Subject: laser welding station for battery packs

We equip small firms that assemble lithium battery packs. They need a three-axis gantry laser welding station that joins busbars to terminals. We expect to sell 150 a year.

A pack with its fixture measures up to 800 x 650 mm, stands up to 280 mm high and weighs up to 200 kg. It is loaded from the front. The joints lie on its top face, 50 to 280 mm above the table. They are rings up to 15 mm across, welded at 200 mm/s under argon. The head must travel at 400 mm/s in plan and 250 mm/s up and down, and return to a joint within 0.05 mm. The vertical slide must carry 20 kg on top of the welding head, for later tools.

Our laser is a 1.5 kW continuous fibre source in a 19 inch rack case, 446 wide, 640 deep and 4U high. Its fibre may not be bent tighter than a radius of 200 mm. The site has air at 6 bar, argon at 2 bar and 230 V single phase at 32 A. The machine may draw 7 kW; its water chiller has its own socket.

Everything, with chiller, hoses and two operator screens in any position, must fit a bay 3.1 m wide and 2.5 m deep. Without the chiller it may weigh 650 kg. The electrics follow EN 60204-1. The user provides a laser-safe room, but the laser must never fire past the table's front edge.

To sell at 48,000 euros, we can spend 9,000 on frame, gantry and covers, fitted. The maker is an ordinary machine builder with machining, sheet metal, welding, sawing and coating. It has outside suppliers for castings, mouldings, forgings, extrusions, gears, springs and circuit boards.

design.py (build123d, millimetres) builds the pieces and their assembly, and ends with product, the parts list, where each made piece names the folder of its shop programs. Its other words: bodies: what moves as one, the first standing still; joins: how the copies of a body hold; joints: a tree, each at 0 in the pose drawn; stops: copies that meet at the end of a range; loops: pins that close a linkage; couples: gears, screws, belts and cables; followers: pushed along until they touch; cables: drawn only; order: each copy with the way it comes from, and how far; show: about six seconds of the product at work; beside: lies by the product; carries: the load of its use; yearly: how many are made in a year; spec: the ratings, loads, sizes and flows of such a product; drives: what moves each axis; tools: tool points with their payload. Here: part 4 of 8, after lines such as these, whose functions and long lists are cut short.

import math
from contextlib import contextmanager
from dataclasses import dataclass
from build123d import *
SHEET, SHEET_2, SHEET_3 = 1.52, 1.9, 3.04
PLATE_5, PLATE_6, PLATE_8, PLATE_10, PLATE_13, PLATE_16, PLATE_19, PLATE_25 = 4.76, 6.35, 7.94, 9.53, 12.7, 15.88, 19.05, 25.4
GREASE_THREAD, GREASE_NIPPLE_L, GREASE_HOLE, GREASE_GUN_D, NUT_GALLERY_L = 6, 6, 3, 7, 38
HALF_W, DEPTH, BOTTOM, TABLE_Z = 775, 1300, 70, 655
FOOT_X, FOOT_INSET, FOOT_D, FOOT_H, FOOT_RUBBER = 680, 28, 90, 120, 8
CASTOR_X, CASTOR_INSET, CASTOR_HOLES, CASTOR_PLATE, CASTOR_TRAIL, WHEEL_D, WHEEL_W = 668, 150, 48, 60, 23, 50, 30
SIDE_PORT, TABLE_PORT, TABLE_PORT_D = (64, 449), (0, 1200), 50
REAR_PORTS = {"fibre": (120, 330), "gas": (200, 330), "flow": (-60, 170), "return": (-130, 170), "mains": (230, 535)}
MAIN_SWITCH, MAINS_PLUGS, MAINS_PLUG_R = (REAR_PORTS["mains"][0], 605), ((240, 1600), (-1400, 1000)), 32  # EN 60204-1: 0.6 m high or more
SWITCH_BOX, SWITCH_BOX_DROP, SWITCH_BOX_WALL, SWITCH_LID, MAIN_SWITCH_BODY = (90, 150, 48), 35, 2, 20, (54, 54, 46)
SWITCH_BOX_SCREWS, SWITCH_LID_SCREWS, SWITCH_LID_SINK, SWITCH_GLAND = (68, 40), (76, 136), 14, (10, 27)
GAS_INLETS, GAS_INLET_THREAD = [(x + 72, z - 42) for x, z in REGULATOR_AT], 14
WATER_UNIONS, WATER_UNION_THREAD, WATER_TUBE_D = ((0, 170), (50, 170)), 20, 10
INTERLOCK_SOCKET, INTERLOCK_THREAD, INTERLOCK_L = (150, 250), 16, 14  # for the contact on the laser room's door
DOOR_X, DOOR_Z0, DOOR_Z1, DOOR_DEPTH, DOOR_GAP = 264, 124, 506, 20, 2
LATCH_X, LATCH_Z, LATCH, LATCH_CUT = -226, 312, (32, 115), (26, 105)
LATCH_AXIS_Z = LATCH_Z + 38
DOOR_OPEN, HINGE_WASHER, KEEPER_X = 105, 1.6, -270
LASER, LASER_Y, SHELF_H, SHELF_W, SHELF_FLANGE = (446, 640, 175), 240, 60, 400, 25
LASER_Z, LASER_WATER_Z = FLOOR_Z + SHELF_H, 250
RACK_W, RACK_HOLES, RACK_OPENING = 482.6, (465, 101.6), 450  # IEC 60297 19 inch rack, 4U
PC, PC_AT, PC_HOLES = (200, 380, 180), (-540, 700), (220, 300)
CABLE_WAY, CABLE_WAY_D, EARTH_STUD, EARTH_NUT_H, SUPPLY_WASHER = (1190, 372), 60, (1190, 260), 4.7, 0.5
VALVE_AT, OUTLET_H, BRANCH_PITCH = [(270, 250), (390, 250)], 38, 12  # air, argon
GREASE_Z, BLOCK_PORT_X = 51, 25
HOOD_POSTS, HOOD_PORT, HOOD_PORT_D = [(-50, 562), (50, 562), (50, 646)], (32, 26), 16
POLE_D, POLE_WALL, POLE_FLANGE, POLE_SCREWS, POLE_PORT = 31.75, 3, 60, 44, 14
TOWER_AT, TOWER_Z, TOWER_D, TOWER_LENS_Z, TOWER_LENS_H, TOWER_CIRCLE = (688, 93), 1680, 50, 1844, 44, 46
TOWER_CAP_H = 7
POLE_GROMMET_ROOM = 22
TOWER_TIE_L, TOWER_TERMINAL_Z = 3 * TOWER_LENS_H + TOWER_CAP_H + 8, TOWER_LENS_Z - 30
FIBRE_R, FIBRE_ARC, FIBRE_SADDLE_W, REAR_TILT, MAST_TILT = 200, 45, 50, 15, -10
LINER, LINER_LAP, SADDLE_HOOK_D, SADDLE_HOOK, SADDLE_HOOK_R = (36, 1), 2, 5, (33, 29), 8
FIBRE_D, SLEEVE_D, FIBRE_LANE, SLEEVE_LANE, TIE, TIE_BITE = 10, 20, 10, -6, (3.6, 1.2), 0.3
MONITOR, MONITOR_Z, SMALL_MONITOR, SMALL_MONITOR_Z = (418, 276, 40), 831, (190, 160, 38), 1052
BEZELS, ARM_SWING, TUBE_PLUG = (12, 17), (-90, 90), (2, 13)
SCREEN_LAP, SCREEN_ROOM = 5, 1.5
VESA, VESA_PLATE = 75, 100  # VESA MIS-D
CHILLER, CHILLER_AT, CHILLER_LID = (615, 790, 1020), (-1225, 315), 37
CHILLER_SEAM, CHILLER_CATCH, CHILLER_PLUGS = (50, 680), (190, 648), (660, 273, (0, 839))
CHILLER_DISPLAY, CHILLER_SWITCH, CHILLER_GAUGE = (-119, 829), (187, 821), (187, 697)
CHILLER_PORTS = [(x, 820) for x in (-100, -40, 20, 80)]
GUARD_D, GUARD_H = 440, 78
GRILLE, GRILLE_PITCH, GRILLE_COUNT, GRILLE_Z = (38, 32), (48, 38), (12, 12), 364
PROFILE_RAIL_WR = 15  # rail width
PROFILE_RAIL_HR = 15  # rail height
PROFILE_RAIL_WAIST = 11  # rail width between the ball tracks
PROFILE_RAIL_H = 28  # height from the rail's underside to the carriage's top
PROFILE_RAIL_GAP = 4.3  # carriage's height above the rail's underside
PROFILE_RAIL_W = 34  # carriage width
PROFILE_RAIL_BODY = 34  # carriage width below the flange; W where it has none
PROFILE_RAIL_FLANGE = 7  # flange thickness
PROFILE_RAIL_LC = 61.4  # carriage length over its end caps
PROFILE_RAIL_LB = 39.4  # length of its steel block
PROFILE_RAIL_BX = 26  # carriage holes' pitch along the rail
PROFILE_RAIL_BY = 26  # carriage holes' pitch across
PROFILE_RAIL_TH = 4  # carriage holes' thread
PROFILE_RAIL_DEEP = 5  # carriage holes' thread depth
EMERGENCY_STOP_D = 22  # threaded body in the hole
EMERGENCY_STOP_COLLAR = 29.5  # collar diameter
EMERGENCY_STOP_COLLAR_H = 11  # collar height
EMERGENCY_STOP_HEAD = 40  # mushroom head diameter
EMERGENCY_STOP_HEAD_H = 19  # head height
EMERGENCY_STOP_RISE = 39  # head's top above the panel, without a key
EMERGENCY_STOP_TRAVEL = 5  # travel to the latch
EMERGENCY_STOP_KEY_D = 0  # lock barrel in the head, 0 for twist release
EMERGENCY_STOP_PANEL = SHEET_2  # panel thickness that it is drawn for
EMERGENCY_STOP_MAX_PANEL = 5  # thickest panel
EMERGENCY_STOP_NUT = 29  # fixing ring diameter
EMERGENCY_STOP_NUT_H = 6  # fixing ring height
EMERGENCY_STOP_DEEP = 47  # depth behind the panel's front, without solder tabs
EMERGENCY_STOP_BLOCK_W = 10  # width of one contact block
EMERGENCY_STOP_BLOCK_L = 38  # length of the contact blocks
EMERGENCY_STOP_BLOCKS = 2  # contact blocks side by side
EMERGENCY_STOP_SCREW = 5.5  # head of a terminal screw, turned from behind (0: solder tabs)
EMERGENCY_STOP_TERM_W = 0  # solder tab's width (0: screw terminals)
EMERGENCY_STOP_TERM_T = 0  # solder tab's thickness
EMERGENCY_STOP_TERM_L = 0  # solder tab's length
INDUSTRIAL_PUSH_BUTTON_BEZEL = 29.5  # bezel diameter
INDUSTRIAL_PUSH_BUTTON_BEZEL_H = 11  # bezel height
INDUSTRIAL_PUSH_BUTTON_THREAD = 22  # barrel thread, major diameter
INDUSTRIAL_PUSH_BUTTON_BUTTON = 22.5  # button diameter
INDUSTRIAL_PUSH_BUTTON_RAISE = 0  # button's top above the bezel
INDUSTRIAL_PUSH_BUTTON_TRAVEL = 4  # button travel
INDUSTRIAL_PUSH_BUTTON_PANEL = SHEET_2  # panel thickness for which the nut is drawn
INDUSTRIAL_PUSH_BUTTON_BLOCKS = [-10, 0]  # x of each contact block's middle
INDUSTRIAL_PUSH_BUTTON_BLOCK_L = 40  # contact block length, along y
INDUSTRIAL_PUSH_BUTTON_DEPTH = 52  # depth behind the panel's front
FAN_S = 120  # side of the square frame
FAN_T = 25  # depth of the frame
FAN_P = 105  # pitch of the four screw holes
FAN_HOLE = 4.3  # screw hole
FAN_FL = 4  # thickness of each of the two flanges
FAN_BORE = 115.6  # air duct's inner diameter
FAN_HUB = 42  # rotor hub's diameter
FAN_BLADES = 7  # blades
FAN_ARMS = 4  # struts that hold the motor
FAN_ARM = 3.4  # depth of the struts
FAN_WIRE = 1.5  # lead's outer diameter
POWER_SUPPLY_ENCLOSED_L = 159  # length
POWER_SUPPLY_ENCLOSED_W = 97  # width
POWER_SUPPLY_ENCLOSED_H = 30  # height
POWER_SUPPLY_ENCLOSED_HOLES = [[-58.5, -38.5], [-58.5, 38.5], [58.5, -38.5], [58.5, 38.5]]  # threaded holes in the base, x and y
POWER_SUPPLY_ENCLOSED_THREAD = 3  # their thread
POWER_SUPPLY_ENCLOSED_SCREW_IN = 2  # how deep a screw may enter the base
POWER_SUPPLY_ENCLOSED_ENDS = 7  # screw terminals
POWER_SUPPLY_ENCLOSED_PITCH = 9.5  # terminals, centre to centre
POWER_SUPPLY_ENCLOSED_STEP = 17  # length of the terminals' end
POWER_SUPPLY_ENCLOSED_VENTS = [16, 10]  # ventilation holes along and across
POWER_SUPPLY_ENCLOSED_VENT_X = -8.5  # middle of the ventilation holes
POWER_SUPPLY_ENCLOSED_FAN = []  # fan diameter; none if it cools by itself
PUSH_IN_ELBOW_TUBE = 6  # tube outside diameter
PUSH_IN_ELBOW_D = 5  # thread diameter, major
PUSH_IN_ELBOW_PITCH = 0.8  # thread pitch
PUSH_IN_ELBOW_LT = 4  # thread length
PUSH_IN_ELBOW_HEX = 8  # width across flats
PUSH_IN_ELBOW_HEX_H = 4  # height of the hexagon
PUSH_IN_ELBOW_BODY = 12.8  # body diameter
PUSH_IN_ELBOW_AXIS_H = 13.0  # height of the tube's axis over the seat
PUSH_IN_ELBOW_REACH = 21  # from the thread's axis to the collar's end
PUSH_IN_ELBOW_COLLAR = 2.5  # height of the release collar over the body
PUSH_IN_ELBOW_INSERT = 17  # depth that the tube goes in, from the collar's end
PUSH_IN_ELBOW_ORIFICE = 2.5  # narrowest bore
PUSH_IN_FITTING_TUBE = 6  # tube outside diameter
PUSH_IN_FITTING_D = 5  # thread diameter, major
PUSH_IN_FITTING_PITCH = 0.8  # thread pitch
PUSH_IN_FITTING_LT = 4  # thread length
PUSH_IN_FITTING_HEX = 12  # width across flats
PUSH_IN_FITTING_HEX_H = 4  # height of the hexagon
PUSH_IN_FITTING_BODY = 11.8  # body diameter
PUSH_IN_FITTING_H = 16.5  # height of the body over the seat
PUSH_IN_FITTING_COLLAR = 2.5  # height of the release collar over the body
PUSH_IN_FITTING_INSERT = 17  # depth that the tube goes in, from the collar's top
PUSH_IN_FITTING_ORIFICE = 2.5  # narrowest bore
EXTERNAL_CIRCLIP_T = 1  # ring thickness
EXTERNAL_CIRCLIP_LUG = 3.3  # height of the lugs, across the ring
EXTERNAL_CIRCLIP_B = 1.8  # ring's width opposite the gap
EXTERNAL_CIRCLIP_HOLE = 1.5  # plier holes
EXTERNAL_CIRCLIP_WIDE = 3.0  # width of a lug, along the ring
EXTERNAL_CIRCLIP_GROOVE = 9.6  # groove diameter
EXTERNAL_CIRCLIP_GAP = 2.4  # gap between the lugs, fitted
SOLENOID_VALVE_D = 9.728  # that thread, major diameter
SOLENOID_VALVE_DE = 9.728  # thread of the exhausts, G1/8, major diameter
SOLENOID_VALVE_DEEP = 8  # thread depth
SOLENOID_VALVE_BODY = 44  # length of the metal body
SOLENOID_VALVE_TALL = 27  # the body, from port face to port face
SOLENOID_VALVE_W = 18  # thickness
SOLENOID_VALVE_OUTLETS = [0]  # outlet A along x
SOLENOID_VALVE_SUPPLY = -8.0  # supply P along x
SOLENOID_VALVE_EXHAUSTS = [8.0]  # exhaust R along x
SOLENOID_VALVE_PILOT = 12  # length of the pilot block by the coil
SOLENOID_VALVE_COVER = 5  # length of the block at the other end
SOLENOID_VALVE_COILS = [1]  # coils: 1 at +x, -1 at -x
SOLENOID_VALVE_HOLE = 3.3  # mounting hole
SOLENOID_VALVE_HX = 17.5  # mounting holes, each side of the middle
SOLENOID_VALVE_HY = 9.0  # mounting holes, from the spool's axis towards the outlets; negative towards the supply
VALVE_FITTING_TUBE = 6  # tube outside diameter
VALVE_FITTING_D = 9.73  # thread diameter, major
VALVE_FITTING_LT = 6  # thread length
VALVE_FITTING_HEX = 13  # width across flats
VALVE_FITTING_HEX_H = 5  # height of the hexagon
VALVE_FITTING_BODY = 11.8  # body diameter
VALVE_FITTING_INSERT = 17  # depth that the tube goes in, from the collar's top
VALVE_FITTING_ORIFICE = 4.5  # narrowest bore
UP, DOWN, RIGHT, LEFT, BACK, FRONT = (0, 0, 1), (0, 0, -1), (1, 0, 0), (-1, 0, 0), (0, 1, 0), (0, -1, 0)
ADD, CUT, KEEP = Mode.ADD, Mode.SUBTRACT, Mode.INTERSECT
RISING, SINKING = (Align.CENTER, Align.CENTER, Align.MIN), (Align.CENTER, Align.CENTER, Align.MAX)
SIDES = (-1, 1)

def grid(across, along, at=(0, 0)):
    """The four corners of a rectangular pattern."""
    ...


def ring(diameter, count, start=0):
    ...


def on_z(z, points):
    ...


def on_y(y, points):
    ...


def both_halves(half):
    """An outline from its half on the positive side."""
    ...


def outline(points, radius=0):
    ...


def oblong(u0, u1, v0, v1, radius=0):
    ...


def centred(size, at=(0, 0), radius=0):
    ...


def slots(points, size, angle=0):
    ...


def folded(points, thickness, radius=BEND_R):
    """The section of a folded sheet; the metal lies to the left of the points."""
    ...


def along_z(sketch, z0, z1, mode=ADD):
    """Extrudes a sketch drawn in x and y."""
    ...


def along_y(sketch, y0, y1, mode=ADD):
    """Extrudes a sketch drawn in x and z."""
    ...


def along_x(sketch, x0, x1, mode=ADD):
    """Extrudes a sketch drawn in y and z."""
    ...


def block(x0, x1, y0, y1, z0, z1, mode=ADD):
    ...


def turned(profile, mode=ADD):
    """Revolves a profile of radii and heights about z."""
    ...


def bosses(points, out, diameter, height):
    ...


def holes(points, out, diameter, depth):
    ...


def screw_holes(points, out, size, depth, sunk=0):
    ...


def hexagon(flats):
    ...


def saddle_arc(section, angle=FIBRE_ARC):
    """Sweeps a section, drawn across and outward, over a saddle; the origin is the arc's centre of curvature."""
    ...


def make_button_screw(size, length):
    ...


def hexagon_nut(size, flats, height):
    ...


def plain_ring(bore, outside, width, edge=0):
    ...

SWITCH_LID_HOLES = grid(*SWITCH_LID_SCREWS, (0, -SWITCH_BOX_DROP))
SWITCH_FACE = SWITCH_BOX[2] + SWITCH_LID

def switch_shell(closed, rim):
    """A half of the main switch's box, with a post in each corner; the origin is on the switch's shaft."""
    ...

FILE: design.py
def make_main_switch_plate():
    with BuildPart() as lid:
        switch_shell(SWITCH_FACE, SWITCH_BOX[2])
        screw_holes(on_z(SWITCH_FACE, SWITCH_LID_HOLES), UP, 4, SWITCH_LID, SWITCH_LID_SINK)
        holes([(0, 0, SWITCH_FACE)], UP, 8.4, SWITCH_BOX_WALL)
    return lid.part


def make_main_switch_knob():
    tip = (SWITCH_BOX_WALL + MAIN_SWITCH_BODY[2]) / 2
    with BuildPart() as knob:
        turned([(0, tip), (4, tip), (4, SWITCH_FACE + 0.2), (22, SWITCH_FACE + 0.2), (22, SWITCH_FACE + 6), (0, SWITCH_FACE + 6)])
        along_z(slots([(0, 0)], (42, 10), 90), SWITCH_FACE + 6, SWITCH_FACE + 28)
    return knob.part


def bulkhead_union(thread, flats, outer_tube):
    with BuildPart() as union:
        along_z(hexagon(flats), 0, 5)
        bosses([(0, 0, -20)], UP, thread, 34)
        Hole(PUSH_IN_FITTING_TUBE / 2 + 0.1)
        holes([(0, 0, 14)], UP, outer_tube + 0.2, 17)
    return union.part


def make_gas_inlet():
    return bulkhead_union(GAS_INLET_THREAD, 17, PUSH_IN_FITTING_TUBE)


def make_gas_inlet_nut():
    return hexagon_nut(GAS_INLET_THREAD, 17, 4)


def make_water_union():
    return bulkhead_union(WATER_UNION_THREAD, 24, WATER_TUBE_D)


def make_water_union_nut():
    return hexagon_nut(WATER_UNION_THREAD, 24, 5)


def make_interlock_socket():
    with BuildPart() as socket:
        along_z(hexagon(20), 0, 5)
        bosses([(0, 0, -INTERLOCK_L)], UP, INTERLOCK_THREAD, INTERLOCK_L)
        holes([(0, 0, 5)], UP, 12, 9)
        bosses([(0, 0, -4.5)], UP, 8, 8.5)  # the insert with its contacts
    return socket.part


def make_interlock_socket_nut():
    return hexagon_nut(INTERLOCK_THREAD, 20, 4)


def valve_stud():
    """The G1/8 thread and the hexagon of what is screwed into a valve."""
    Cylinder(VALVE_FITTING_D / 2, VALVE_FITTING_LT, align=SINKING)
    along_z(hexagon(VALVE_FITTING_HEX), 0, VALVE_FITTING_HEX_H)


def make_air_branch():
    mouths, fork = [(s * BRANCH_PITCH / 2, 0, OUTLET_H) for s in SIDES], OUTLET_H - VALVE_FITTING_INSERT
    with BuildPart() as branch:
        valve_stud()
        bosses([(0, 0, 0)], UP, VALVE_FITTING_BODY, fork)
        along_z(slots([(0, 0)], (BRANCH_PITCH + VALVE_FITTING_HEX, VALVE_FITTING_HEX)), fork - 6, OUTLET_H)
        holes([(0, 0, -VALVE_FITTING_LT)], DOWN, VALVE_FITTING_ORIFICE, fork + VALVE_FITTING_LT)
        along_z(slots([(0, 0)], (BRANCH_PITCH + 5, 5)), fork - 4, fork, CUT)
        holes(mouths, UP, VALVE_FITTING_TUBE + 0.2, VALVE_FITTING_INSERT)
    return branch.part


def make_argon_throttle():
    with BuildPart() as throttle:
        valve_stud()
        bosses([(0, 0, 0)], UP, VALVE_FITTING_BODY, OUTLET_H)
        bosses([(0, 0, 14)], FRONT, 7, 20)  # the needle, with its knob
        bosses([(0, -16, 14)], FRONT, 11, 6)
        Hole(VALVE_FITTING_ORIFICE / 2)
        holes([(0, 0, OUTLET_H)], UP, VALVE_FITTING_TUBE + 0.2, VALVE_FITTING_INSERT)
    return throttle.part


def make_silencer():
    with BuildPart() as silencer:
        valve_stud()
        Cone(5.5, 3.5, 18, align=RISING)
    return silencer.part


def make_mains_plug():
    """An IEC 60309 plug; its cable enters at z = 0."""
    with BuildPart() as plug:
        turned([(0, 0), (16, 0), (18, 25), (28, 60), (MAINS_PLUG_R, 105), (MAINS_PLUG_R, 115), (28.5, 115), (28.5, 160), (25, 160), (25, 118), (0, 118)])
        bosses(on_z(118, ring(25, 3)), UP, 6, 36)
    return plug.part


def edge_grommet(diameter, panel):
    hole = diameter / 2
    with BuildPart() as grommet:
        turned([(hole - 3, 2), (hole + 3, 2), (hole + 3, 0), (hole, 0), (hole, -panel), (hole + 3, -panel), (hole + 3, -panel - 2), (hole - 3, -panel - 2)])
    return grommet.part


def make_cable_way_grommet():
    return edge_grommet(CABLE_WAY_D, PLATE_5)


def make_table_grommet():
    return edge_grommet(TABLE_PORT_D, PLATE_13)


def make_hood_grommet():
    return edge_grommet(HOOD_PORT_D, SHEET_2)


def make_laser_source():
    width, depth, height = LASER
    with BuildPart() as laser:
        block(-width / 2, width / 2, 0, depth, 0, height)
        block(1.5 - width / 2, width / 2 - 1.5, 1.5, depth - 1.5, 1.5, height - 1.5, CUT)
        block(-width / 2, width / 2, 40, depth, 45, 65)  # cold plate with the pump diodes
        along_y(oblong(-RACK_W / 2, RACK_W / 2, 0, height, 3), -3, 0)
        screw_holes(on_y(-3, grid(*RACK_HOLES, (0, height / 2))), FRONT, 6, 3)
        for s in SIDES:  # handles
            along_x(folded([(-3, height - 30), (-33, height - 30), (-33, 30), (-3, 30)], 8), s * 180 - 6, s * 180 + 6)
        bosses([(x, -3, 100) for x in (-130, -110, -90)], FRONT, 6, 2)
        bosses([(REAR_PORTS["fibre"][0], depth, REAR_PORTS["fibre"][1] - LASER_Z)], BACK, 24, 40)
        bosses([(REAR_PORTS[port][0], depth, LASER_WATER_Z - LASER_Z) for port in ("flow", "return")], BACK, 22, 25)
    return laser.part


def make_industrial_pc():
    with BuildPart() as pc:
        along_z(centred(PC, radius=3), 0, PC[2])
        along_z(centred((PC[0] - 3, PC[1] - 3), radius=1.5), 2, PC[2] - 1.5, CUT)
        block(0, PC[0] / 2 - 10, PC[1] / 2 - 130, PC[1] / 2, 0, 65)  # its power supply
        along_z(centred((PC_HOLES[0] + 16, PC_HOLES[1] + 20), radius=3), 0, 2)
        screw_holes(on_z(2, grid(*PC_HOLES)), UP, 4, 2)
        along_y(slots([(x, PC[2] / 2) for x in range(-70, 71, 14)], (110, 5), 90), -PC[1] / 2, 2 - PC[1] / 2, CUT)
    return pc.part


# Feet, latch, monitors and tower light


def make_levelling_foot():
    with BuildPart() as foot:
        turned([(0, FOOT_RUBBER), (FOOT_D / 2, FOOT_RUBBER), (FOOT_D / 2, 17), (FOOT_D / 2 - 6, 23), (16, 33), (8, 33), (8, FOOT_H - 1), (7, FOOT_H), (0, FOOT_H)])
        along_z(hexagon(24), 33, 42)
    return foot.part


def make_foot_rubber():
    return plain_ring(0, FOOT_D + 2, FOOT_RUBBER, 1.5)


def make_castor_fork():
    axle = WHEEL_D / 2 - BOTTOM
    with BuildPart() as fork:
        along_z(centred((CASTOR_PLATE, CASTOR_PLATE), radius=5), -3, 0)
        screw_holes(on_z(0, grid(CASTOR_HOLES, CASTOR_HOLES)), UP, 6, 3)
        Cylinder(22, 15, align=SINKING)
        for y in (-WHEEL_W / 2 - 3, WHEEL_W / 2):
            along_y(outline([(12, -12), (-CASTOR_TRAIL, -12), (-CASTOR_TRAIL - 9, axle - 8), (6 - CASTOR_TRAIL, axle - 8)], 3), y, y + 3)
        bosses([(-CASTOR_TRAIL, -WHEEL_W / 2 - 3.5, axle)], BACK, 10, WHEEL_W + 7)
    return fork.part


def make_castor_wheel():
    hub = [(-CASTOR_TRAIL, -WHEEL_W / 2, WHEEL_D / 2 - BOTTOM)]
    with BuildPart() as wheel:
        bosses(hub, BACK, WHEEL_D, WHEEL_W)
        fillet(wheel.edges().filter_by(GeomType.CIRCLE), 4)
        holes(hub, FRONT, 10, WHEEL_W)
    return wheel.part


def make_latch_case():
    with BuildPart() as case:
        along_y(centred(LATCH, (0, LATCH_Z), 3), -4, 0)
        along_y(centred((LATCH_CUT[0] - 0.4, LATCH_CUT[1] - 0.4), (0, LATCH_Z), 1), 0, 14)
        barb = LATCH_CUT[0] / 2 + 0.6
        along_z(outline(both_halves([(barb, SHEET + 0.05), (barb - 1, 7)])), LATCH_Z - 20, LATCH_Z + 20)
        holes([(0, -4, LATCH_AXIS_Z)], FRONT, 10.2, 18)
    return case.part


def make_latch_handle():
    with BuildPart() as handle:
        along_y(oblong(-9, 9, LATCH_Z - 18, LATCH_AXIS_Z + 12, 4), -8, -4.2)
        bosses([(0, -4.2, LATCH_AXIS_Z)], BACK, 10, DOOR_DEPTH)
        bosses([(0, DOOR_DEPTH + 1.1, LATCH_AXIS_Z)], FRONT, 16, 6.9)
        along_y(centred((8, 8), (0, LATCH_AXIS_Z)), DOOR_DEPTH, DOOR_DEPTH + 4.1)
    return handle.part


def make_latch_cam():
    with BuildPart() as cam:
        along_y(oblong(KEEPER_X - LATCH_X - 8, 9, LATCH_AXIS_Z - 10, LATCH_AXIS_Z + 10, 2), DOOR_DEPTH + 1.1, DOOR_DEPTH + 4.1)
        along_y(centred((8, 8), (0, LATCH_AXIS_Z)), DOOR_DEPTH, DOOR_DEPTH + 4.1, CUT)
        bosses([(0, DOOR_DEPTH + 4.1, LATCH_AXIS_Z)], BACK, 14, 4)  # its captive bolt
    return cam.part


def make_latch_button():
    with BuildPart() as button:
        along_y(centred((18, 28), (0, LATCH_Z - 37), 4), -7, -4)
        holes([(0, -7, LATCH_Z - 37)], FRONT, 10, 1)
    return button.part


def inset(size, margin):
    return centred((size[0] - 2 * margin, size[1] - 2 * margin))


def monitor(size, bezel):
    """Its back lies on y = 0."""
    width, height, depth = size
    with BuildPart() as case:
        along_y(centred(size, radius=4), -depth, 18 - depth)
        along_y(centred((0.7 * width, 0.75 * height), radius=12), 18 - depth, 0)
        along_y(inset(size, bezel), -depth, 3 - depth, CUT)
        along_y(inset(size, bezel - SCREEN_LAP - SCREEN_ROOM), 3 - depth, 16 - depth, CUT)
        holes(on_y(0, grid(VESA, VESA)), BACK, 4, 9)
        bosses([(width / 2 - 20 - 14 * k, -depth, (bezel - height) / 2) for k in range(5)], FRONT, 5, 1)
    return case.part


def screen(size, bezel):
    with BuildPart() as glass:
        along_y(inset(size, bezel - SCREEN_LAP), 3 - size[2], 6 - size[2])
    return glass.part

def make_monitor():
    return monitor(MONITOR, BEZELS[0])


def make_monitor_screen():
    return screen(MONITOR, BEZELS[0])


def make_camera_monitor():
    return monitor(SMALL_MONITOR, BEZELS[1])


def make_camera_monitor_screen():
    return screen(SMALL_MONITOR, BEZELS[1])


def make_tower_base():
    top, rim = TOWER_LENS_Z - TOWER_Z, TOWER_D / 2
    with BuildPart() as base:
        turned([(0, 2), (POLE_GROMMET_ROOM / 2, 2), (POLE_GROMMET_ROOM / 2, 0), (POLE_FLANGE / 2 - 1, 0), (POLE_FLANGE / 2 - 1, 4), (17, 4), (14, 16), (10, 18), (10, top - 58), (rim - 2, top - 54), (rim, top - 52), (rim, top), (0, top)])
        bosses([(0, -13, 62)], BACK, 40, 26)  # folding knuckle
        holes([(0, 0, 0)], DOWN, 10, TOWER_TERMINAL_Z - TOWER_Z)
        holes([(0, 0, top)], UP, 4, 12)
        screw_holes(on_z(4, ring(TOWER_CIRCLE, 3)), UP, 4, 4)
        along_x(slots([(y, top - 26) for y in (-5, 0, 5)], (20, 2.5), 90), rim - 4, rim, CUT)  # buzzer
    return base.part


def make_tower_lens():
    with BuildPart() as tier:
        add(plain_ring(TOWER_D - 5, TOWER_D, TOWER_LENS_H, 1.2))
        bosses([(0, 0, 0)], UP, TOWER_D - 4, 2)
        bosses([(0, 0, 0)], UP, 16, TOWER_LENS_H - 8)  # the column that carries the LEDs
        holes([(0, 0, 0)], DOWN, 4.1, TOWER_LENS_H)
    return tier.part


def make_tower_cap():
    return plain_ring(4.1, TOWER_D, TOWER_CAP_H, 1.5)


def make_tower_tie_screw():
    return make_button_screw(4, TOWER_TIE_L)


def sleeve_grommet(head):
    with BuildPart() as grommet:
        turned([(4, head), (10, head), (10, 0), (POLE_PORT / 2, 0), (POLE_PORT / 2, -22), (4, -22)])
    return grommet.part


def make_pole_grommet():
    return sleeve_grommet(2)


def make_pole_foot_grommet():
    return sleeve_grommet(8)


def make_saddle_liner():
    """The bundle slides on it; it laps over both ends of the sheet."""
    width, thickness = LINER
    with BuildPart() as liner:
        saddle_arc(oblong(-width / 2, width / 2, FIBRE_R + SHEET_2, FIBRE_R + SHEET_2 + thickness), FIBRE_ARC + LINER_LAP)
    return liner.part


def make_bundle_tie():
    """Drawn snug round the fibre and the sleeve."""
    width, thickness = TIE
    with BuildPart() as tie:
        for grown, mode in ((thickness - TIE_BITE, ADD), (-TIE_BITE, CUT)):
            with BuildSketch(mode=Mode.PRIVATE) as loop:
                for lane, diameter in ((FIBRE_LANE, FIBRE_D), (SLEEVE_LANE, SLEEVE_D)):
                    with Locations((lane, 0)):
                        Circle(diameter / 2 + grown)
                lean = math.degrees(math.acos((SLEEVE_D - FIBRE_D) / 2 / (FIBRE_LANE - SLEEVE_LANE)))
                flank = [Vector(lane, 0) + Vector(diameter / 2 + grown, 0).rotate(Axis.Z, lean) for lane, diameter in ((FIBRE_LANE, FIBRE_D), (SLEEVE_LANE, SLEEVE_D))]
                Polygon(*flank, *[(p.X, -p.Y) for p in reversed(flank)], align=None)
            along_z(loop.sketch, -width / 2, width / 2, mode)
    return tie.part


# Chiller


def grille_size():
    return [pitch * count for pitch, count in zip(GRILLE_PITCH, GRILLE_COUNT)]


def make_chiller_case():
    width, depth, height = CHILLER
    with BuildPart() as case:
        along_z(centred(CHILLER, radius=8), BOTTOM, height)
        fillet(case.edges().group_by(Axis.Z)[-1], 3)
        along_z(centred((width - 3, depth - 3), radius=7), BOTTOM + 2, height - 2, CUT)
        along_z(centred((width + 2, depth + 2)) - centred((width - 1.6, depth - 1.6), radius=7.5), height - CHILLER_LID - 2, height - CHILLER_LID, CUT)
        holes([(0, 0, height)], UP, GUARD_D - 30, 2)
        with BuildSketch(Plane.YZ):
            with Locations((0, GRILLE_Z)), GridLocations(*GRILLE_PITCH, *GRILLE_COUNT):
                Rectangle(*GRILLE)
        extrude(amount=width, both=True, mode=CUT)
        for s in SIDES:  # seams of the side covers
            skin = (s * (width / 2 - 0.8), s * width / 2)
            block(*skin, CHILLER_SEAM[0] - depth / 2, depth / 2 - CHILLER_SEAM[0], CHILLER_SEAM[1] - 1.5, CHILLER_SEAM[1] + 1.5, CUT)
            for y in (CHILLER_SEAM[0] - depth / 2, depth / 2 - CHILLER_SEAM[0]):
                block(*skin, y - 1, y + 1, BOTTOM, height - CHILLER_LID, CUT)
        along_y(centred((86, 100), CHILLER_SWITCH, 5), -depth / 2 - 3, -depth / 2)
        bosses(on_y(depth / 2, CHILLER_PORTS), BACK, 24, 30)
    return case.part


def make_chiller_compressor():
    return plain_ring(0, 150, 300, 25)


def make_chiller_pump():
    with BuildPart() as pump:
        along_z(centred((120, 160), radius=8), 0, 30)
        bosses([(0, -130, 80)], BACK, 125, 260)
    return pump.part


def make_chiller_tank():
    with BuildPart() as tank:
        along_z(centred((300, 200), radius=20), 0, 380)
        along_z(centred((292, 192), radius=16), 4, 376, CUT)
    return tank.part


def make_chiller_filter():
    with BuildPart() as gauze:
        along_z(centred(grille_size()), -2.5, -1.5)
    return gauze.part


def make_chiller_fan_guard():
    rim = GUARD_D / 2
    with BuildPart() as guard:
        for radius, z in [(rim - 3, GUARD_H - 7 - 11 * k) for k in range(6)] + [(rim - 25 - 22 * k, GUARD_H - 7) for k in range(6)]:
            turned([(radius - 1.5, z - 1), (radius + 1.5, z - 1), (radius + 1.5, z + 2), (radius - 1.5, z + 2)])
        bosses([(0, 0, GUARD_H)], DOWN, 140, 34)  # fan motor
        for k in range(8):
            foot = [(rim + 34, 0)] if k % 2 else []
            rib = folded([(60, GUARD_H - 6), (rim - 2, GUARD_H - 6), (rim - 2, 0), *foot], 6)
            extrude((Plane.XZ * rib).rotate(Axis.Z, 45 * k), 4 if foot else 2, both=True)
    return guard.part


def make_chiller_fan():
    with BuildPart() as fan:
        bosses([(0, 0, GUARD_H - 34)], DOWN, 110, 50)
        for k in range(5):
            with Locations(Rot(0, 0, 72 * k) * Location((120, 0, 4), (18, 0, 0))):
                Box(140, 90, 2)
    return fan.part


def make_chiller_display():
    with BuildPart() as display:
        along_z(centred((156, 87), radius=4), 0, 4)
        along_z(centred((76, 36), (-24, 0)), 3, 4, CUT)
        bosses(on_z(4, grid(18, 22, (52, -6))), UP, 11, 1)
    return display.part


def make_chiller_switch():
    with BuildPart() as knob:
        Cylinder(28, 12, align=RISING)
        along_z(centred((64, 13), (-6, 0), 5), 12, 34)
    return knob.part


def make_chiller_gauge():
    with BuildPart() as gauge:
        turned([(0, 0), (30, 0), (30, 6), (27, 9), (24, 9), (24, 4), (0, 4)])
        with Locations((0, 0, 4)):
            Box(34, 2.5, 1.5, rotation=(0, 0, 45), align=RISING)
    return gauge.part


def make_chiller_catch():
    with BuildPart() as catch:
        along_z(centred((30, 42), radius=3), 0, 3)
        along_z(centred((20, 18), (0, -5), 2), 1, 3, CUT)
    return catch.part


def make_chiller_plug():
    return plain_ring(0, 17, 3, 1)


def make_chiller_eye():
    with BuildPart() as eye:
        Cone(15, 9, 10, align=RISING)
        with Locations(Location((0, 0, 26), (90, 0, 0))):
            Torus(17, 4.5)
    return eye.part


# Catalogue units


def profile_rail_helper(length, play):  # the rail's section, grown by the play, drawn along x
    w, n, h = PROFILE_RAIL_WR / 2 + play, PROFILE_RAIL_WAIST / 2 + play, PROFILE_RAIL_HR
    with BuildPart() as bar:
        with BuildSketch(Plane.YZ):
            with BuildLine():
                Polyline((0, -play), (w, -play), (w, h * 0.45), (n, h * 0.58), (n, h * 0.68), (w, h * 0.8), (w, h * 0.95 + play), (w - h * 0.05, h + play), (0, h + play), close=True)
            make_face()
            mirror(about=Plane.YZ)
        extrude(amount=length / 2, both=True)
    return bar.part


def make_profile_rail_carriage():
    with BuildPart() as carriage:
        with Locations((0, 0, PROFILE_RAIL_H)):
            Box(PROFILE_RAIL_LB, PROFILE_RAIL_BODY, PROFILE_RAIL_H - PROFILE_RAIL_GAP, align=(Align.CENTER, Align.CENTER, Align.MAX))
            Box(PROFILE_RAIL_LB, PROFILE_RAIL_W, PROFILE_RAIL_FLANGE, align=(Align.CENTER, Align.CENTER, Align.MAX))
        chamfer(carriage.edges().filter_by(Axis.X).group_by(Axis.Z)[-1], PROFILE_RAIL_H * 0.02)
        with Locations((0, 0, PROFILE_RAIL_GAP)):  # the plastic end caps, a little smaller than the block
            Box(PROFILE_RAIL_LC, PROFILE_RAIL_BODY * 0.97, (PROFILE_RAIL_H - PROFILE_RAIL_GAP) * 0.95, align=(Align.CENTER, Align.CENTER, Align.MIN))
        with Locations((PROFILE_RAIL_LC / 2 - PROFILE_RAIL_H * 0.04, 0, PROFILE_RAIL_GAP), (PROFILE_RAIL_H * 0.04 - PROFILE_RAIL_LC / 2, 0, PROFILE_RAIL_GAP)):  # the line between cap and end seal
            Box(0.3, PROFILE_RAIL_W, PROFILE_RAIL_H, align=(Align.CENTER, Align.CENTER, Align.MIN), mode=Mode.SUBTRACT)
            Box(0.3, PROFILE_RAIL_BODY * 0.94, (PROFILE_RAIL_H - PROFILE_RAIL_GAP) * 0.92, align=(Align.CENTER, Align.CENTER, Align.MIN))
        add(profile_rail_helper(PROFILE_RAIL_LC, 0.15), mode=Mode.SUBTRACT)
        ports = [(s * BLOCK_PORT_X, 0, PROFILE_RAIL_H) for s in SIDES]  # top grease ports with their seals; both are pierced
        bosses(ports, DOWN, 2 * GREASE_HOLE, 2)
        holes(ports, UP, GREASE_HOLE, 4)
        with Locations((0, 0, PROFILE_RAIL_H - PROFILE_RAIL_DEEP / 2)):
            with GridLocations(PROFILE_RAIL_BX, PROFILE_RAIL_BY, 2, 2):
                Cylinder(PROFILE_RAIL_TH / 2, PROFILE_RAIL_DEEP, mode=Mode.SUBTRACT)
    return carriage.part


def make_emergency_stop_body():
    with BuildPart() as body:
        Cylinder(EMERGENCY_STOP_COLLAR / 2, EMERGENCY_STOP_COLLAR_H, align=(Align.CENTER, Align.CENTER, Align.MIN))
        fillet(body.edges().group_by(Axis.Z)[-1], 1.2)
        Cylinder(EMERGENCY_STOP_D / 2, EMERGENCY_STOP_MAX_PANEL + EMERGENCY_STOP_NUT_H + 2, rotation=(180, 0, 0), align=(Align.CENTER, Align.CENTER, Align.MIN))
        with Locations((0, 0, EMERGENCY_STOP_COLLAR_H)):
            Cylinder(0.41 * EMERGENCY_STOP_D + 0.15, 2 * EMERGENCY_STOP_TRAVEL + 2, mode=Mode.SUBTRACT)  # the head's stem slides here
    return body.part


def make_emergency_stop_head():
    with BuildPart() as head:
        with Locations((0, 0, EMERGENCY_STOP_RISE - EMERGENCY_STOP_HEAD_H / 2)):
            Cylinder(EMERGENCY_STOP_HEAD / 2, EMERGENCY_STOP_HEAD_H)
        fillet(head.edges().group_by(Axis.Z)[-1], 0.5 * EMERGENCY_STOP_HEAD_H)
        fillet(head.edges().group_by(Axis.Z)[0], 1.5)
        with Locations((0, 0, EMERGENCY_STOP_COLLAR_H - 0.8)):
            Cylinder(0.41 * EMERGENCY_STOP_D, EMERGENCY_STOP_RISE - EMERGENCY_STOP_COLLAR_H - 2, align=(Align.CENTER, Align.CENTER, Align.MIN))
        if EMERGENCY_STOP_KEY_D:
            with Locations((0, 0, EMERGENCY_STOP_RISE - 1)):
                Cylinder(EMERGENCY_STOP_KEY_D / 2, 5, align=(Align.CENTER, Align.CENTER, Align.MIN))
            with Locations((0, 0, EMERGENCY_STOP_RISE + 4)):
                Box(2, 0.55 * EMERGENCY_STOP_KEY_D, 6, mode=Mode.SUBTRACT)  # keyway
        else:
            with BuildSketch(Plane.XY.offset(EMERGENCY_STOP_RISE)):  # arrows that show the way to turn
                for a in (0, 120, 240):
                    SlotArc(CenterArc((0, 0), 0.19 * EMERGENCY_STOP_HEAD, a, 60), 0.035 * EMERGENCY_STOP_HEAD)
                    with Locations(Location((0.19 * EMERGENCY_STOP_HEAD * math.cos(math.radians(a)), 0.19 * EMERGENCY_STOP_HEAD * math.sin(math.radians(a)), 0), (0, 0, a + 30))):
                        RegularPolygon(0.07 * EMERGENCY_STOP_HEAD, 3)
            extrude(amount=-0.7, mode=Mode.SUBTRACT)
    return head.part


def make_emergency_stop_nut():
    with BuildPart() as nut:
        with Locations((0, 0, -EMERGENCY_STOP_PANEL - EMERGENCY_STOP_NUT_H / 2)):
            Cylinder(EMERGENCY_STOP_NUT / 2, EMERGENCY_STOP_NUT_H)
            with PolarLocations(EMERGENCY_STOP_NUT / 2, 12):
                Cylinder(0.05 * EMERGENCY_STOP_NUT, EMERGENCY_STOP_NUT_H, mode=Mode.SUBTRACT)
            Cylinder(EMERGENCY_STOP_D / 2, EMERGENCY_STOP_NUT_H, mode=Mode.SUBTRACT)
    return nut.part


def make_emergency_stop_contacts():
    top = -EMERGENCY_STOP_MAX_PANEL - EMERGENCY_STOP_NUT_H - 2
    with BuildPart() as contacts:
        with Locations((0, 0, top - 3)):
            Box(EMERGENCY_STOP_COLLAR, EMERGENCY_STOP_COLLAR, 6)  # coupling on the body's end
        fillet(contacts.edges().filter_by(Axis.Z), 2)
        with Locations((0, 0, (top - 6 - EMERGENCY_STOP_DEEP) / 2)):
            with GridLocations(EMERGENCY_STOP_BLOCK_W, 0, EMERGENCY_STOP_BLOCKS, 1):
                Box(EMERGENCY_STOP_BLOCK_W - 0.3, EMERGENCY_STOP_BLOCK_L, EMERGENCY_STOP_DEEP + top - 6)
        if EMERGENCY_STOP_SCREW:
            with GridLocations(EMERGENCY_STOP_BLOCK_W, EMERGENCY_STOP_BLOCK_L, EMERGENCY_STOP_BLOCKS, 2):
                with Locations((0, 0, 8 - EMERGENCY_STOP_DEEP)):
                    Box(4.5, 12, 4.5, mode=Mode.SUBTRACT)  # the wire goes in at the block's end
            with GridLocations(EMERGENCY_STOP_BLOCK_W, EMERGENCY_STOP_BLOCK_L - 10, EMERGENCY_STOP_BLOCKS, 2):
                with Locations((0, 0, -EMERGENCY_STOP_DEEP)):
                    Cylinder(EMERGENCY_STOP_SCREW / 2 + 0.5, 6, mode=Mode.SUBTRACT)
                with Locations((0, 0, 2.2 - EMERGENCY_STOP_DEEP)):
                    Cylinder(EMERGENCY_STOP_SCREW / 2, 2.4)  # terminal screw, sunk
                with Locations((0, 0, 1 - EMERGENCY_STOP_DEEP)):
                    Box(EMERGENCY_STOP_SCREW, 1, 1.6, mode=Mode.SUBTRACT)
        else:
            with Locations((0, 0, -EMERGENCY_STOP_DEEP - EMERGENCY_STOP_TERM_L / 2)):
                with GridLocations(EMERGENCY_STOP_BLOCK_W, EMERGENCY_STOP_BLOCK_L - 1.6 * EMERGENCY_STOP_TERM_W, EMERGENCY_STOP_BLOCKS, 2):
                    Box(EMERGENCY_STOP_TERM_W, EMERGENCY_STOP_TERM_T, EMERGENCY_STOP_TERM_L)
    return contacts.part


def make_industrial_push_button_barrel():
    with BuildPart() as barrel:
        with Locations((0, 0, INDUSTRIAL_PUSH_BUTTON_BEZEL_H / 2)):
            Cylinder(INDUSTRIAL_PUSH_BUTTON_BEZEL / 2, INDUSTRIAL_PUSH_BUTTON_BEZEL_H)
        chamfer(barrel.edges().sort_by(Axis.Z)[-1], 2.2)
        with Locations((0, 0, -9)):
            Cylinder(INDUSTRIAL_PUSH_BUTTON_THREAD / 2, 18)
        with Locations((0, 0, 1)):
            Cylinder(INDUSTRIAL_PUSH_BUTTON_BUTTON / 2 + 0.15, 20, align=(Align.CENTER, Align.CENTER, Align.MIN), mode=Mode.SUBTRACT)
        with Locations((0, INDUSTRIAL_PUSH_BUTTON_THREAD / 2, -0.8)):
            Box(3, 2.4, 1.6)  # key for the notch in the panel
    return barrel.part


def make_industrial_push_button_button():
    with BuildPart() as button:
        with Locations((0, 0, 1.2 + INDUSTRIAL_PUSH_BUTTON_TRAVEL)):
            Cylinder(INDUSTRIAL_PUSH_BUTTON_BUTTON / 2, INDUSTRIAL_PUSH_BUTTON_BEZEL_H + INDUSTRIAL_PUSH_BUTTON_RAISE - 1.2 - INDUSTRIAL_PUSH_BUTTON_TRAVEL, align=(Align.CENTER, Align.CENTER, Align.MIN))
        fillet(button.edges().sort_by(Axis.Z)[-1], 0.8)
    return button.part


def make_industrial_push_button_nut():
    with BuildPart() as nut:
        with BuildSketch(Plane.XY.offset(-INDUSTRIAL_PUSH_BUTTON_PANEL)):
            Circle(14)
            with PolarLocations(14, 12):
                Circle(1, mode=Mode.SUBTRACT)  # grips for the ring spanner
            Circle(INDUSTRIAL_PUSH_BUTTON_THREAD / 2 + 0.05, mode=Mode.SUBTRACT)
        extrude(amount=-5)
    return nut.part


def make_industrial_push_button_blocks():
    with BuildPart() as blocks:
        with BuildSketch(Plane.XY.offset(-14)):
            RectangleRounded(30, INDUSTRIAL_PUSH_BUTTON_BLOCK_L, 2)  # collar that clips on the barrel
        extrude(amount=-10)
        with Locations((0, 0, -14)):
            Cylinder(INDUSTRIAL_PUSH_BUTTON_THREAD / 2 + 0.05, 8, mode=Mode.SUBTRACT)
        with Locations(*[(x, 0, -12 - INDUSTRIAL_PUSH_BUTTON_DEPTH / 2) for x in INDUSTRIAL_PUSH_BUTTON_BLOCKS]):
            Box(9.6, INDUSTRIAL_PUSH_BUTTON_BLOCK_L - 2, INDUSTRIAL_PUSH_BUTTON_DEPTH - 24)
        with Locations(*[(x, s * (INDUSTRIAL_PUSH_BUTTON_BLOCK_L / 2 - 6), -INDUSTRIAL_PUSH_BUTTON_DEPTH) for x in INDUSTRIAL_PUSH_BUTTON_BLOCKS for s in (-1, 1)]):
            Cylinder(3.3, 8, mode=Mode.SUBTRACT)  # terminal screws
        with Locations(*[(x, s * (INDUSTRIAL_PUSH_BUTTON_BLOCK_L / 2 - 6), -INDUSTRIAL_PUSH_BUTTON_DEPTH + 3) for x in INDUSTRIAL_PUSH_BUTTON_BLOCKS for s in (-1, 1)]):
            Cylinder(2.8, 2.4)
            Box(6, 0.8, 1.2, align=(Align.CENTER, Align.CENTER, Align.MAX), mode=Mode.SUBTRACT)
    return blocks.part


def make_fan_frame():
    with BuildPart() as frame:
        with BuildSketch(Plane.XY, Plane.XY.offset(FAN_T - FAN_FL)):
            RectangleRounded(FAN_S, FAN_S, (FAN_S - FAN_P) * 0.42)
        extrude(amount=FAN_FL)
        with Locations((0, 0, FAN_T / 2)):
            Cylinder(FAN_S / 2 - 0.2, FAN_T)
            Cylinder(FAN_BORE / 2, FAN_T, mode=Mode.SUBTRACT)
        with Locations((0, 0, FAN_ARM / 2)):
            Cylinder(FAN_HUB / 2, FAN_ARM)  # motor's base, with the circuit board inside
        reach = (FAN_BORE + 1 - FAN_HUB) / 2 + 1
        for k in range(FAN_ARMS):
            with Locations(Location((0, 0, 0), (0, 0, 360 / FAN_ARMS * k - 90)) * Location((FAN_HUB / 2 - 1 + reach / 2, 0, FAN_ARM / 2))):
                Box(reach, 2 * FAN_WIRE + 1.4, FAN_ARM)
        with Locations(*[(x, y, FAN_T / 2) for x in (-FAN_P / 2, FAN_P / 2) for y in (-FAN_P / 2, FAN_P / 2)]):
            Cylinder(FAN_HOLE / 2, FAN_T, mode=Mode.SUBTRACT)
        with Locations((0, -FAN_HUB / 2 + 1 - FAN_S / 2, FAN_WIRE / 2)):
            Box(2 * FAN_WIRE + 0.1, FAN_S, FAN_WIRE + 0.1, mode=Mode.SUBTRACT)  # the leads' channel, out through the flange
    return frame.part


def make_fan_rotor():
    low, high = FAN_ARM + 0.4, FAN_T - 0.5
    tall, tip = high - low - 0.8, FAN_BORE / 2 - 0.012 * FAN_S - 0.1
    with BuildPart() as blade:
        for r, lean in ((FAN_HUB / 2 - 0.6, 48), (tip + 2, 28)):
            c, s = math.cos(math.radians(lean)), math.sin(math.radians(lean))
            half = tall / s / 2 * 0.94
            with BuildSketch(Plane((r, 0, (low + high) / 2), (0, c, s), (1, 0, 0))):
                with BuildLine():
                    ThreePointArc((-half, 0), (0, half * 0.14 + 0.5 + FAN_S / 150), (half, 0))
                    ThreePointArc((half, 0), (0, half * 0.14), (-half, 0))
                make_face()
        loft()
        with Locations((0, 0, (low + high) / 2)):
            Cylinder(tip, high - low, mode=Mode.INTERSECT)
    with BuildPart() as rotor:
        with Locations((0, 0, (low + high) / 2)):
            Cylinder(FAN_HUB / 2, high - low)
        fillet(rotor.edges().group_by(Axis.Z)[-1], FAN_HUB * 0.04)
        for k in range(FAN_BLADES):
            add(blade.part.rotate(Axis.Z, 360 / FAN_BLADES * k))
    return rotor.part


def make_power_supply_enclosed_supply():
    edge = POWER_SUPPLY_ENCLOSED_L / 2 - POWER_SUPPLY_ENCLOSED_STEP  # the cover ends here, the terminals begin
    side = -POWER_SUPPLY_ENCLOSED_W / 2 + 3 + POWER_SUPPLY_ENCLOSED_ENDS * POWER_SUPPLY_ENCLOSED_PITCH / 2  # middle of the terminals
    low = Align.CENTER, Align.CENTER, Align.MIN
    with BuildPart() as supply:
        with Locations((-POWER_SUPPLY_ENCLOSED_STEP / 2, 0, 0)):
            Box(POWER_SUPPLY_ENCLOSED_L - POWER_SUPPLY_ENCLOSED_STEP, POWER_SUPPLY_ENCLOSED_W, POWER_SUPPLY_ENCLOSED_H, align=low)
        Box(POWER_SUPPLY_ENCLOSED_L, POWER_SUPPLY_ENCLOSED_W, 1.5, align=low)
        with Locations((edge + POWER_SUPPLY_ENCLOSED_STEP / 2 - 1, side, 0)):
            Box(POWER_SUPPLY_ENCLOSED_STEP - 2, POWER_SUPPLY_ENCLOSED_ENDS * POWER_SUPPLY_ENCLOSED_PITCH + 1.5, POWER_SUPPLY_ENCLOSED_H - 13, align=low)
        with Locations(*[(edge + POWER_SUPPLY_ENCLOSED_STEP / 2 - 1, side + (k - POWER_SUPPLY_ENCLOSED_ENDS / 2) * POWER_SUPPLY_ENCLOSED_PITCH, 0) for k in range(POWER_SUPPLY_ENCLOSED_ENDS + 1)]):
            Box(POWER_SUPPLY_ENCLOSED_STEP - 2, 1.5, POWER_SUPPLY_ENCLOSED_H - 5, align=low)
        with Locations(*[(edge + POWER_SUPPLY_ENCLOSED_STEP / 2, side + (k + 0.5 - POWER_SUPPLY_ENCLOSED_ENDS / 2) * POWER_SUPPLY_ENCLOSED_PITCH, POWER_SUPPLY_ENCLOSED_H - 13) for k in range(POWER_SUPPLY_ENCLOSED_ENDS)]):
            Cylinder(POWER_SUPPLY_ENCLOSED_PITCH * 0.35, 2.5, align=low)  # terminal screws
        with Locations(*[(edge + POWER_SUPPLY_ENCLOSED_STEP / 2, side + (k + 0.5 - POWER_SUPPLY_ENCLOSED_ENDS / 2) * POWER_SUPPLY_ENCLOSED_PITCH, POWER_SUPPLY_ENCLOSED_H - 10.5) for k in range(POWER_SUPPLY_ENCLOSED_ENDS)]):
            Box(POWER_SUPPLY_ENCLOSED_PITCH * 0.6, 1, 1.6, mode=Mode.SUBTRACT)
        with Locations(Location((edge, POWER_SUPPLY_ENCLOSED_W / 2 - 5, POWER_SUPPLY_ENCLOSED_H / 2), (0, 90, 0))):
            Cylinder(2.5, 4, align=low)  # trims the output voltage
        with Locations((POWER_SUPPLY_ENCLOSED_VENT_X, 0, POWER_SUPPLY_ENCLOSED_H)):
            with GridLocations(8, 8, *POWER_SUPPLY_ENCLOSED_VENTS):
                Cylinder(2.5, 2, mode=Mode.SUBTRACT)
        for fan in POWER_SUPPLY_ENCLOSED_FAN:
            with BuildSketch(Plane.XY.offset(POWER_SUPPLY_ENCLOSED_H)):
                with Locations((-POWER_SUPPLY_ENCLOSED_L / 2 + fan / 2 + 8, 0)):
                    for r in (1, 0.78, 0.56):
                        Circle(r * fan / 2)
                        Circle(r * fan / 2 - 4, mode=Mode.SUBTRACT)
                    Rectangle(fan, 3, mode=Mode.SUBTRACT)
                    Rectangle(3, fan, mode=Mode.SUBTRACT)
            extrude(amount=-1, mode=Mode.SUBTRACT)
        with Locations(*[(x, y, 0) for x, y in POWER_SUPPLY_ENCLOSED_HOLES]):
            Cylinder(POWER_SUPPLY_ENCLOSED_THREAD / 2, POWER_SUPPLY_ENCLOSED_SCREW_IN, align=low, mode=Mode.SUBTRACT)
    return supply.part


def make_power_supply_enclosed_terminal_cover():
    edge = POWER_SUPPLY_ENCLOSED_L / 2 - POWER_SUPPLY_ENCLOSED_STEP
    with BuildPart() as cover:
        with Locations((edge + 0.3, -POWER_SUPPLY_ENCLOSED_W / 2 + 3 + POWER_SUPPLY_ENCLOSED_ENDS * POWER_SUPPLY_ENCLOSED_PITCH / 2, POWER_SUPPLY_ENCLOSED_H - 0.5)):
            Box(POWER_SUPPLY_ENCLOSED_STEP - 0.3, POWER_SUPPLY_ENCLOSED_ENDS * POWER_SUPPLY_ENCLOSED_PITCH + 1.5, 1.2, align=(Align.MIN, Align.CENTER, Align.MAX))
        with Locations((POWER_SUPPLY_ENCLOSED_L / 2, -POWER_SUPPLY_ENCLOSED_W / 2 + 3 + POWER_SUPPLY_ENCLOSED_ENDS * POWER_SUPPLY_ENCLOSED_PITCH / 2, POWER_SUPPLY_ENCLOSED_H - 0.5)):
            Box(1.2, POWER_SUPPLY_ENCLOSED_ENDS * POWER_SUPPLY_ENCLOSED_PITCH + 1.5, 7, align=(Align.MAX, Align.CENTER, Align.MAX))
    return cover.part


def make_push_in_elbow_stud():
    with BuildPart() as stud:
        with BuildSketch():
            RegularPolygon(PUSH_IN_ELBOW_HEX / 2, 6, major_radius=False)
        extrude(amount=PUSH_IN_ELBOW_HEX_H)
        Cylinder(PUSH_IN_ELBOW_D / 2, PUSH_IN_ELBOW_LT, align=(Align.CENTER, Align.CENTER, Align.MAX))
        chamfer(stud.faces().sort_by(Axis.Z)[0].edges(), PUSH_IN_ELBOW_PITCH * 0.6)
        Cylinder(PUSH_IN_ELBOW_ORIFICE / 2 + 1, PUSH_IN_ELBOW_HEX_H + 4, align=(Align.CENTER, Align.CENTER, Align.MIN))  # the body swivels on this
        Cylinder(PUSH_IN_ELBOW_ORIFICE / 2, 80, mode=Mode.SUBTRACT)
    return stud.part


def make_push_in_elbow_body():
    up, out = (Align.CENTER, Align.CENTER, Align.MIN), (0, 90, 0)
    with BuildPart() as body:
        with Locations((0, 0, PUSH_IN_ELBOW_HEX_H + 0.1)):
            Cylinder(PUSH_IN_ELBOW_BODY / 2, PUSH_IN_ELBOW_AXIS_H - PUSH_IN_ELBOW_HEX_H - 0.1, align=up)
        with Locations(Location((0, 0, PUSH_IN_ELBOW_AXIS_H), out)):
            Cylinder(PUSH_IN_ELBOW_BODY / 2, PUSH_IN_ELBOW_REACH - PUSH_IN_ELBOW_COLLAR, align=up)
            Sphere(PUSH_IN_ELBOW_BODY / 2)
        chamfer(body.faces().sort_by(Axis.X)[-1].edges(), 0.6)
        with Locations((0, 0, PUSH_IN_ELBOW_HEX_H)):
            Cylinder(PUSH_IN_ELBOW_ORIFICE / 2 + 1.05, 4.1, align=up, mode=Mode.SUBTRACT)
            Cylinder(PUSH_IN_ELBOW_ORIFICE / 2, PUSH_IN_ELBOW_AXIS_H - PUSH_IN_ELBOW_HEX_H, align=up, mode=Mode.SUBTRACT)
        with Locations(Location((0, 0, PUSH_IN_ELBOW_AXIS_H), out)):
            Cylinder(PUSH_IN_ELBOW_ORIFICE / 2, PUSH_IN_ELBOW_REACH, align=up, mode=Mode.SUBTRACT)
        with Locations(Location((PUSH_IN_ELBOW_REACH - PUSH_IN_ELBOW_INSERT, 0, PUSH_IN_ELBOW_AXIS_H), out)):
            Cylinder(PUSH_IN_ELBOW_TUBE / 2 + 0.1, PUSH_IN_ELBOW_INSERT, align=up, mode=Mode.SUBTRACT)  # the tube stops here
        with Locations(Location((PUSH_IN_ELBOW_REACH - PUSH_IN_ELBOW_COLLAR - 6, 0, PUSH_IN_ELBOW_AXIS_H), out)):
            Cylinder(PUSH_IN_ELBOW_TUBE / 2 + 1, 6, align=up, mode=Mode.SUBTRACT)  # room for the collar's sleeve
    return body.part


def make_push_in_elbow_collar():
    up, out, x = (Align.CENTER, Align.CENTER, Align.MIN), (0, 90, 0), PUSH_IN_ELBOW_REACH - PUSH_IN_ELBOW_COLLAR
    with BuildPart() as collar:
        with Locations(Location((x - 4.5, 0, PUSH_IN_ELBOW_AXIS_H), out)):
            Cylinder(PUSH_IN_ELBOW_TUBE / 2 + 0.95, 4.5 + PUSH_IN_ELBOW_COLLAR, align=up)
        with Locations(Location((x + 1.1, 0, PUSH_IN_ELBOW_AXIS_H), out)):
            Cylinder(PUSH_IN_ELBOW_TUBE / 2 + 2, PUSH_IN_ELBOW_COLLAR - 1.1, align=up)
        chamfer(collar.faces().sort_by(Axis.X)[-1].edges(), 0.3)
        with Locations(Location((x, 0, PUSH_IN_ELBOW_AXIS_H), out)):
            Cylinder(PUSH_IN_ELBOW_TUBE / 2 + 0.1, 20, mode=Mode.SUBTRACT)
    return collar.part

def make_push_in_fitting_body():
    up, down = (Align.CENTER, Align.CENTER, Align.MIN), (Align.CENTER, Align.CENTER, Align.MAX)
    with BuildPart() as body:
        Cylinder(PUSH_IN_FITTING_BODY / 2, PUSH_IN_FITTING_H, align=up)
        chamfer(body.faces().sort_by(Axis.Z)[-1].edges(), 0.6)
        with BuildSketch():
            RegularPolygon(PUSH_IN_FITTING_HEX / 2, 6, major_radius=False)
        extrude(amount=PUSH_IN_FITTING_HEX_H)
        Cylinder(PUSH_IN_FITTING_D / 2, PUSH_IN_FITTING_LT, align=down)
        chamfer(body.faces().sort_by(Axis.Z)[0].edges(), PUSH_IN_FITTING_PITCH * 0.6)
        Cylinder(PUSH_IN_FITTING_ORIFICE / 2, 2 * PUSH_IN_FITTING_H + 2 * PUSH_IN_FITTING_LT, mode=Mode.SUBTRACT)
        with Locations((0, 0, PUSH_IN_FITTING_H)):
            Cylinder(PUSH_IN_FITTING_TUBE / 2 + 0.1, PUSH_IN_FITTING_INSERT - PUSH_IN_FITTING_COLLAR, align=down, mode=Mode.SUBTRACT)  # the tube stops here
            Cylinder(PUSH_IN_FITTING_TUBE / 2 + 1, 6, align=down, mode=Mode.SUBTRACT)  # room for the collar's sleeve
    return body.part


def make_push_in_fitting_collar():
    up = (Align.CENTER, Align.CENTER, Align.MIN)
    with BuildPart() as collar:
        with Locations((0, 0, PUSH_IN_FITTING_H - 4.5)):
            Cylinder(PUSH_IN_FITTING_TUBE / 2 + 0.95, 4.5 + PUSH_IN_FITTING_COLLAR, align=up)
        with Locations((0, 0, PUSH_IN_FITTING_H + 1.1)):
            Cylinder(PUSH_IN_FITTING_TUBE / 2 + 2, PUSH_IN_FITTING_COLLAR - 1.1, align=up)
        chamfer(collar.faces().sort_by(Axis.Z)[-1].edges(), 0.3)
        with Locations((0, 0, PUSH_IN_FITTING_H)):
            Cylinder(PUSH_IN_FITTING_TUBE / 2 + 0.1, 20, mode=Mode.SUBTRACT)
    return collar.part


def make_external_circlip_ring():
    inner = EXTERNAL_CIRCLIP_GROOVE / 2  # it sits on the groove's floor
    across = EXTERNAL_CIRCLIP_GAP / 2 + EXTERNAL_CIRCLIP_WIDE / 2  # from the middle to a plier hole
    with BuildPart() as ring:
        with BuildSketch() as flat:
            with Locations((0, 0.2 * EXTERNAL_CIRCLIP_B)):
                Circle(inner + 0.8 * EXTERNAL_CIRCLIP_B)  # off centre: the ring thins towards its lugs
            with Locations((-across, -0.6 * inner), (across, -0.6 * inner)):
                Rectangle(EXTERNAL_CIRCLIP_WIDE, inner + EXTERNAL_CIRCLIP_LUG, align=(Align.CENTER, Align.MAX))
            Circle(inner + EXTERNAL_CIRCLIP_LUG, mode=Mode.INTERSECT)
            Circle(inner, mode=Mode.SUBTRACT)
            Rectangle(EXTERNAL_CIRCLIP_GAP, inner + 2 * EXTERNAL_CIRCLIP_LUG, align=(Align.CENTER, Align.MAX), mode=Mode.SUBTRACT)
            fillet(flat.vertices(), 0.15 * EXTERNAL_CIRCLIP_B)
            down = math.sqrt((inner + EXTERNAL_CIRCLIP_LUG - EXTERNAL_CIRCLIP_HOLE) ** 2 - across**2)
            with Locations((-across, -down), (across, -down)):
                Circle(EXTERNAL_CIRCLIP_HOLE / 2, mode=Mode.SUBTRACT)  # for the pliers
        extrude(amount=EXTERNAL_CIRCLIP_T)
    return ring.part


def make_solenoid_valve_body():
    with BuildPart() as body:
        with Locations((0, 0, SOLENOID_VALVE_W / 2)):
            Box(SOLENOID_VALVE_BODY, SOLENOID_VALVE_TALL, SOLENOID_VALVE_W)
        fillet(body.edges().filter_by(Axis.X), 1)
        with Locations((-SOLENOID_VALVE_HX, SOLENOID_VALVE_HY), (SOLENOID_VALVE_HX, SOLENOID_VALVE_HY)):
            Cylinder(SOLENOID_VALVE_HOLE / 2, 3 * SOLENOID_VALVE_W, mode=Mode.SUBTRACT)
        with Locations(*[Location((x, SOLENOID_VALVE_TALL / 2, SOLENOID_VALVE_W / 2), (90, 0, 0)) for x in SOLENOID_VALVE_OUTLETS], Location((SOLENOID_VALVE_SUPPLY, -SOLENOID_VALVE_TALL / 2, SOLENOID_VALVE_W / 2), (90, 0, 0))):
            Cylinder(SOLENOID_VALVE_D / 2, 2 * SOLENOID_VALVE_DEEP, mode=Mode.SUBTRACT)
        with Locations(*[Location((x, -SOLENOID_VALVE_TALL / 2, SOLENOID_VALVE_W / 2), (90, 0, 0)) for x in SOLENOID_VALVE_EXHAUSTS]):
            Cylinder(SOLENOID_VALVE_DE / 2, 2 * SOLENOID_VALVE_DEEP, mode=Mode.SUBTRACT)
    return body.part


def make_solenoid_valve_ends():
    with BuildPart() as ends:
        for side, long in ((1, SOLENOID_VALVE_PILOT), (-1, SOLENOID_VALVE_COVER)):
            with Locations((side * (SOLENOID_VALVE_BODY + long) / 2, 0, SOLENOID_VALVE_W / 2)):
                Box(long, SOLENOID_VALVE_TALL - 1, SOLENOID_VALVE_W - 0.6)
        fillet(ends.edges().filter_by(Axis.X), 1)
        for side in SOLENOID_VALVE_COILS:  # the button that switches the valve by hand
            with Locations(Location((side * (SOLENOID_VALVE_BODY + SOLENOID_VALVE_PILOT) / 2, SOLENOID_VALVE_TALL / 2 - 0.5, SOLENOID_VALVE_W / 2), (90, 0, 0))):
                Cylinder(3.2, 4, mode=Mode.SUBTRACT)
                Cylinder(2.5, 4)
    return ends.part
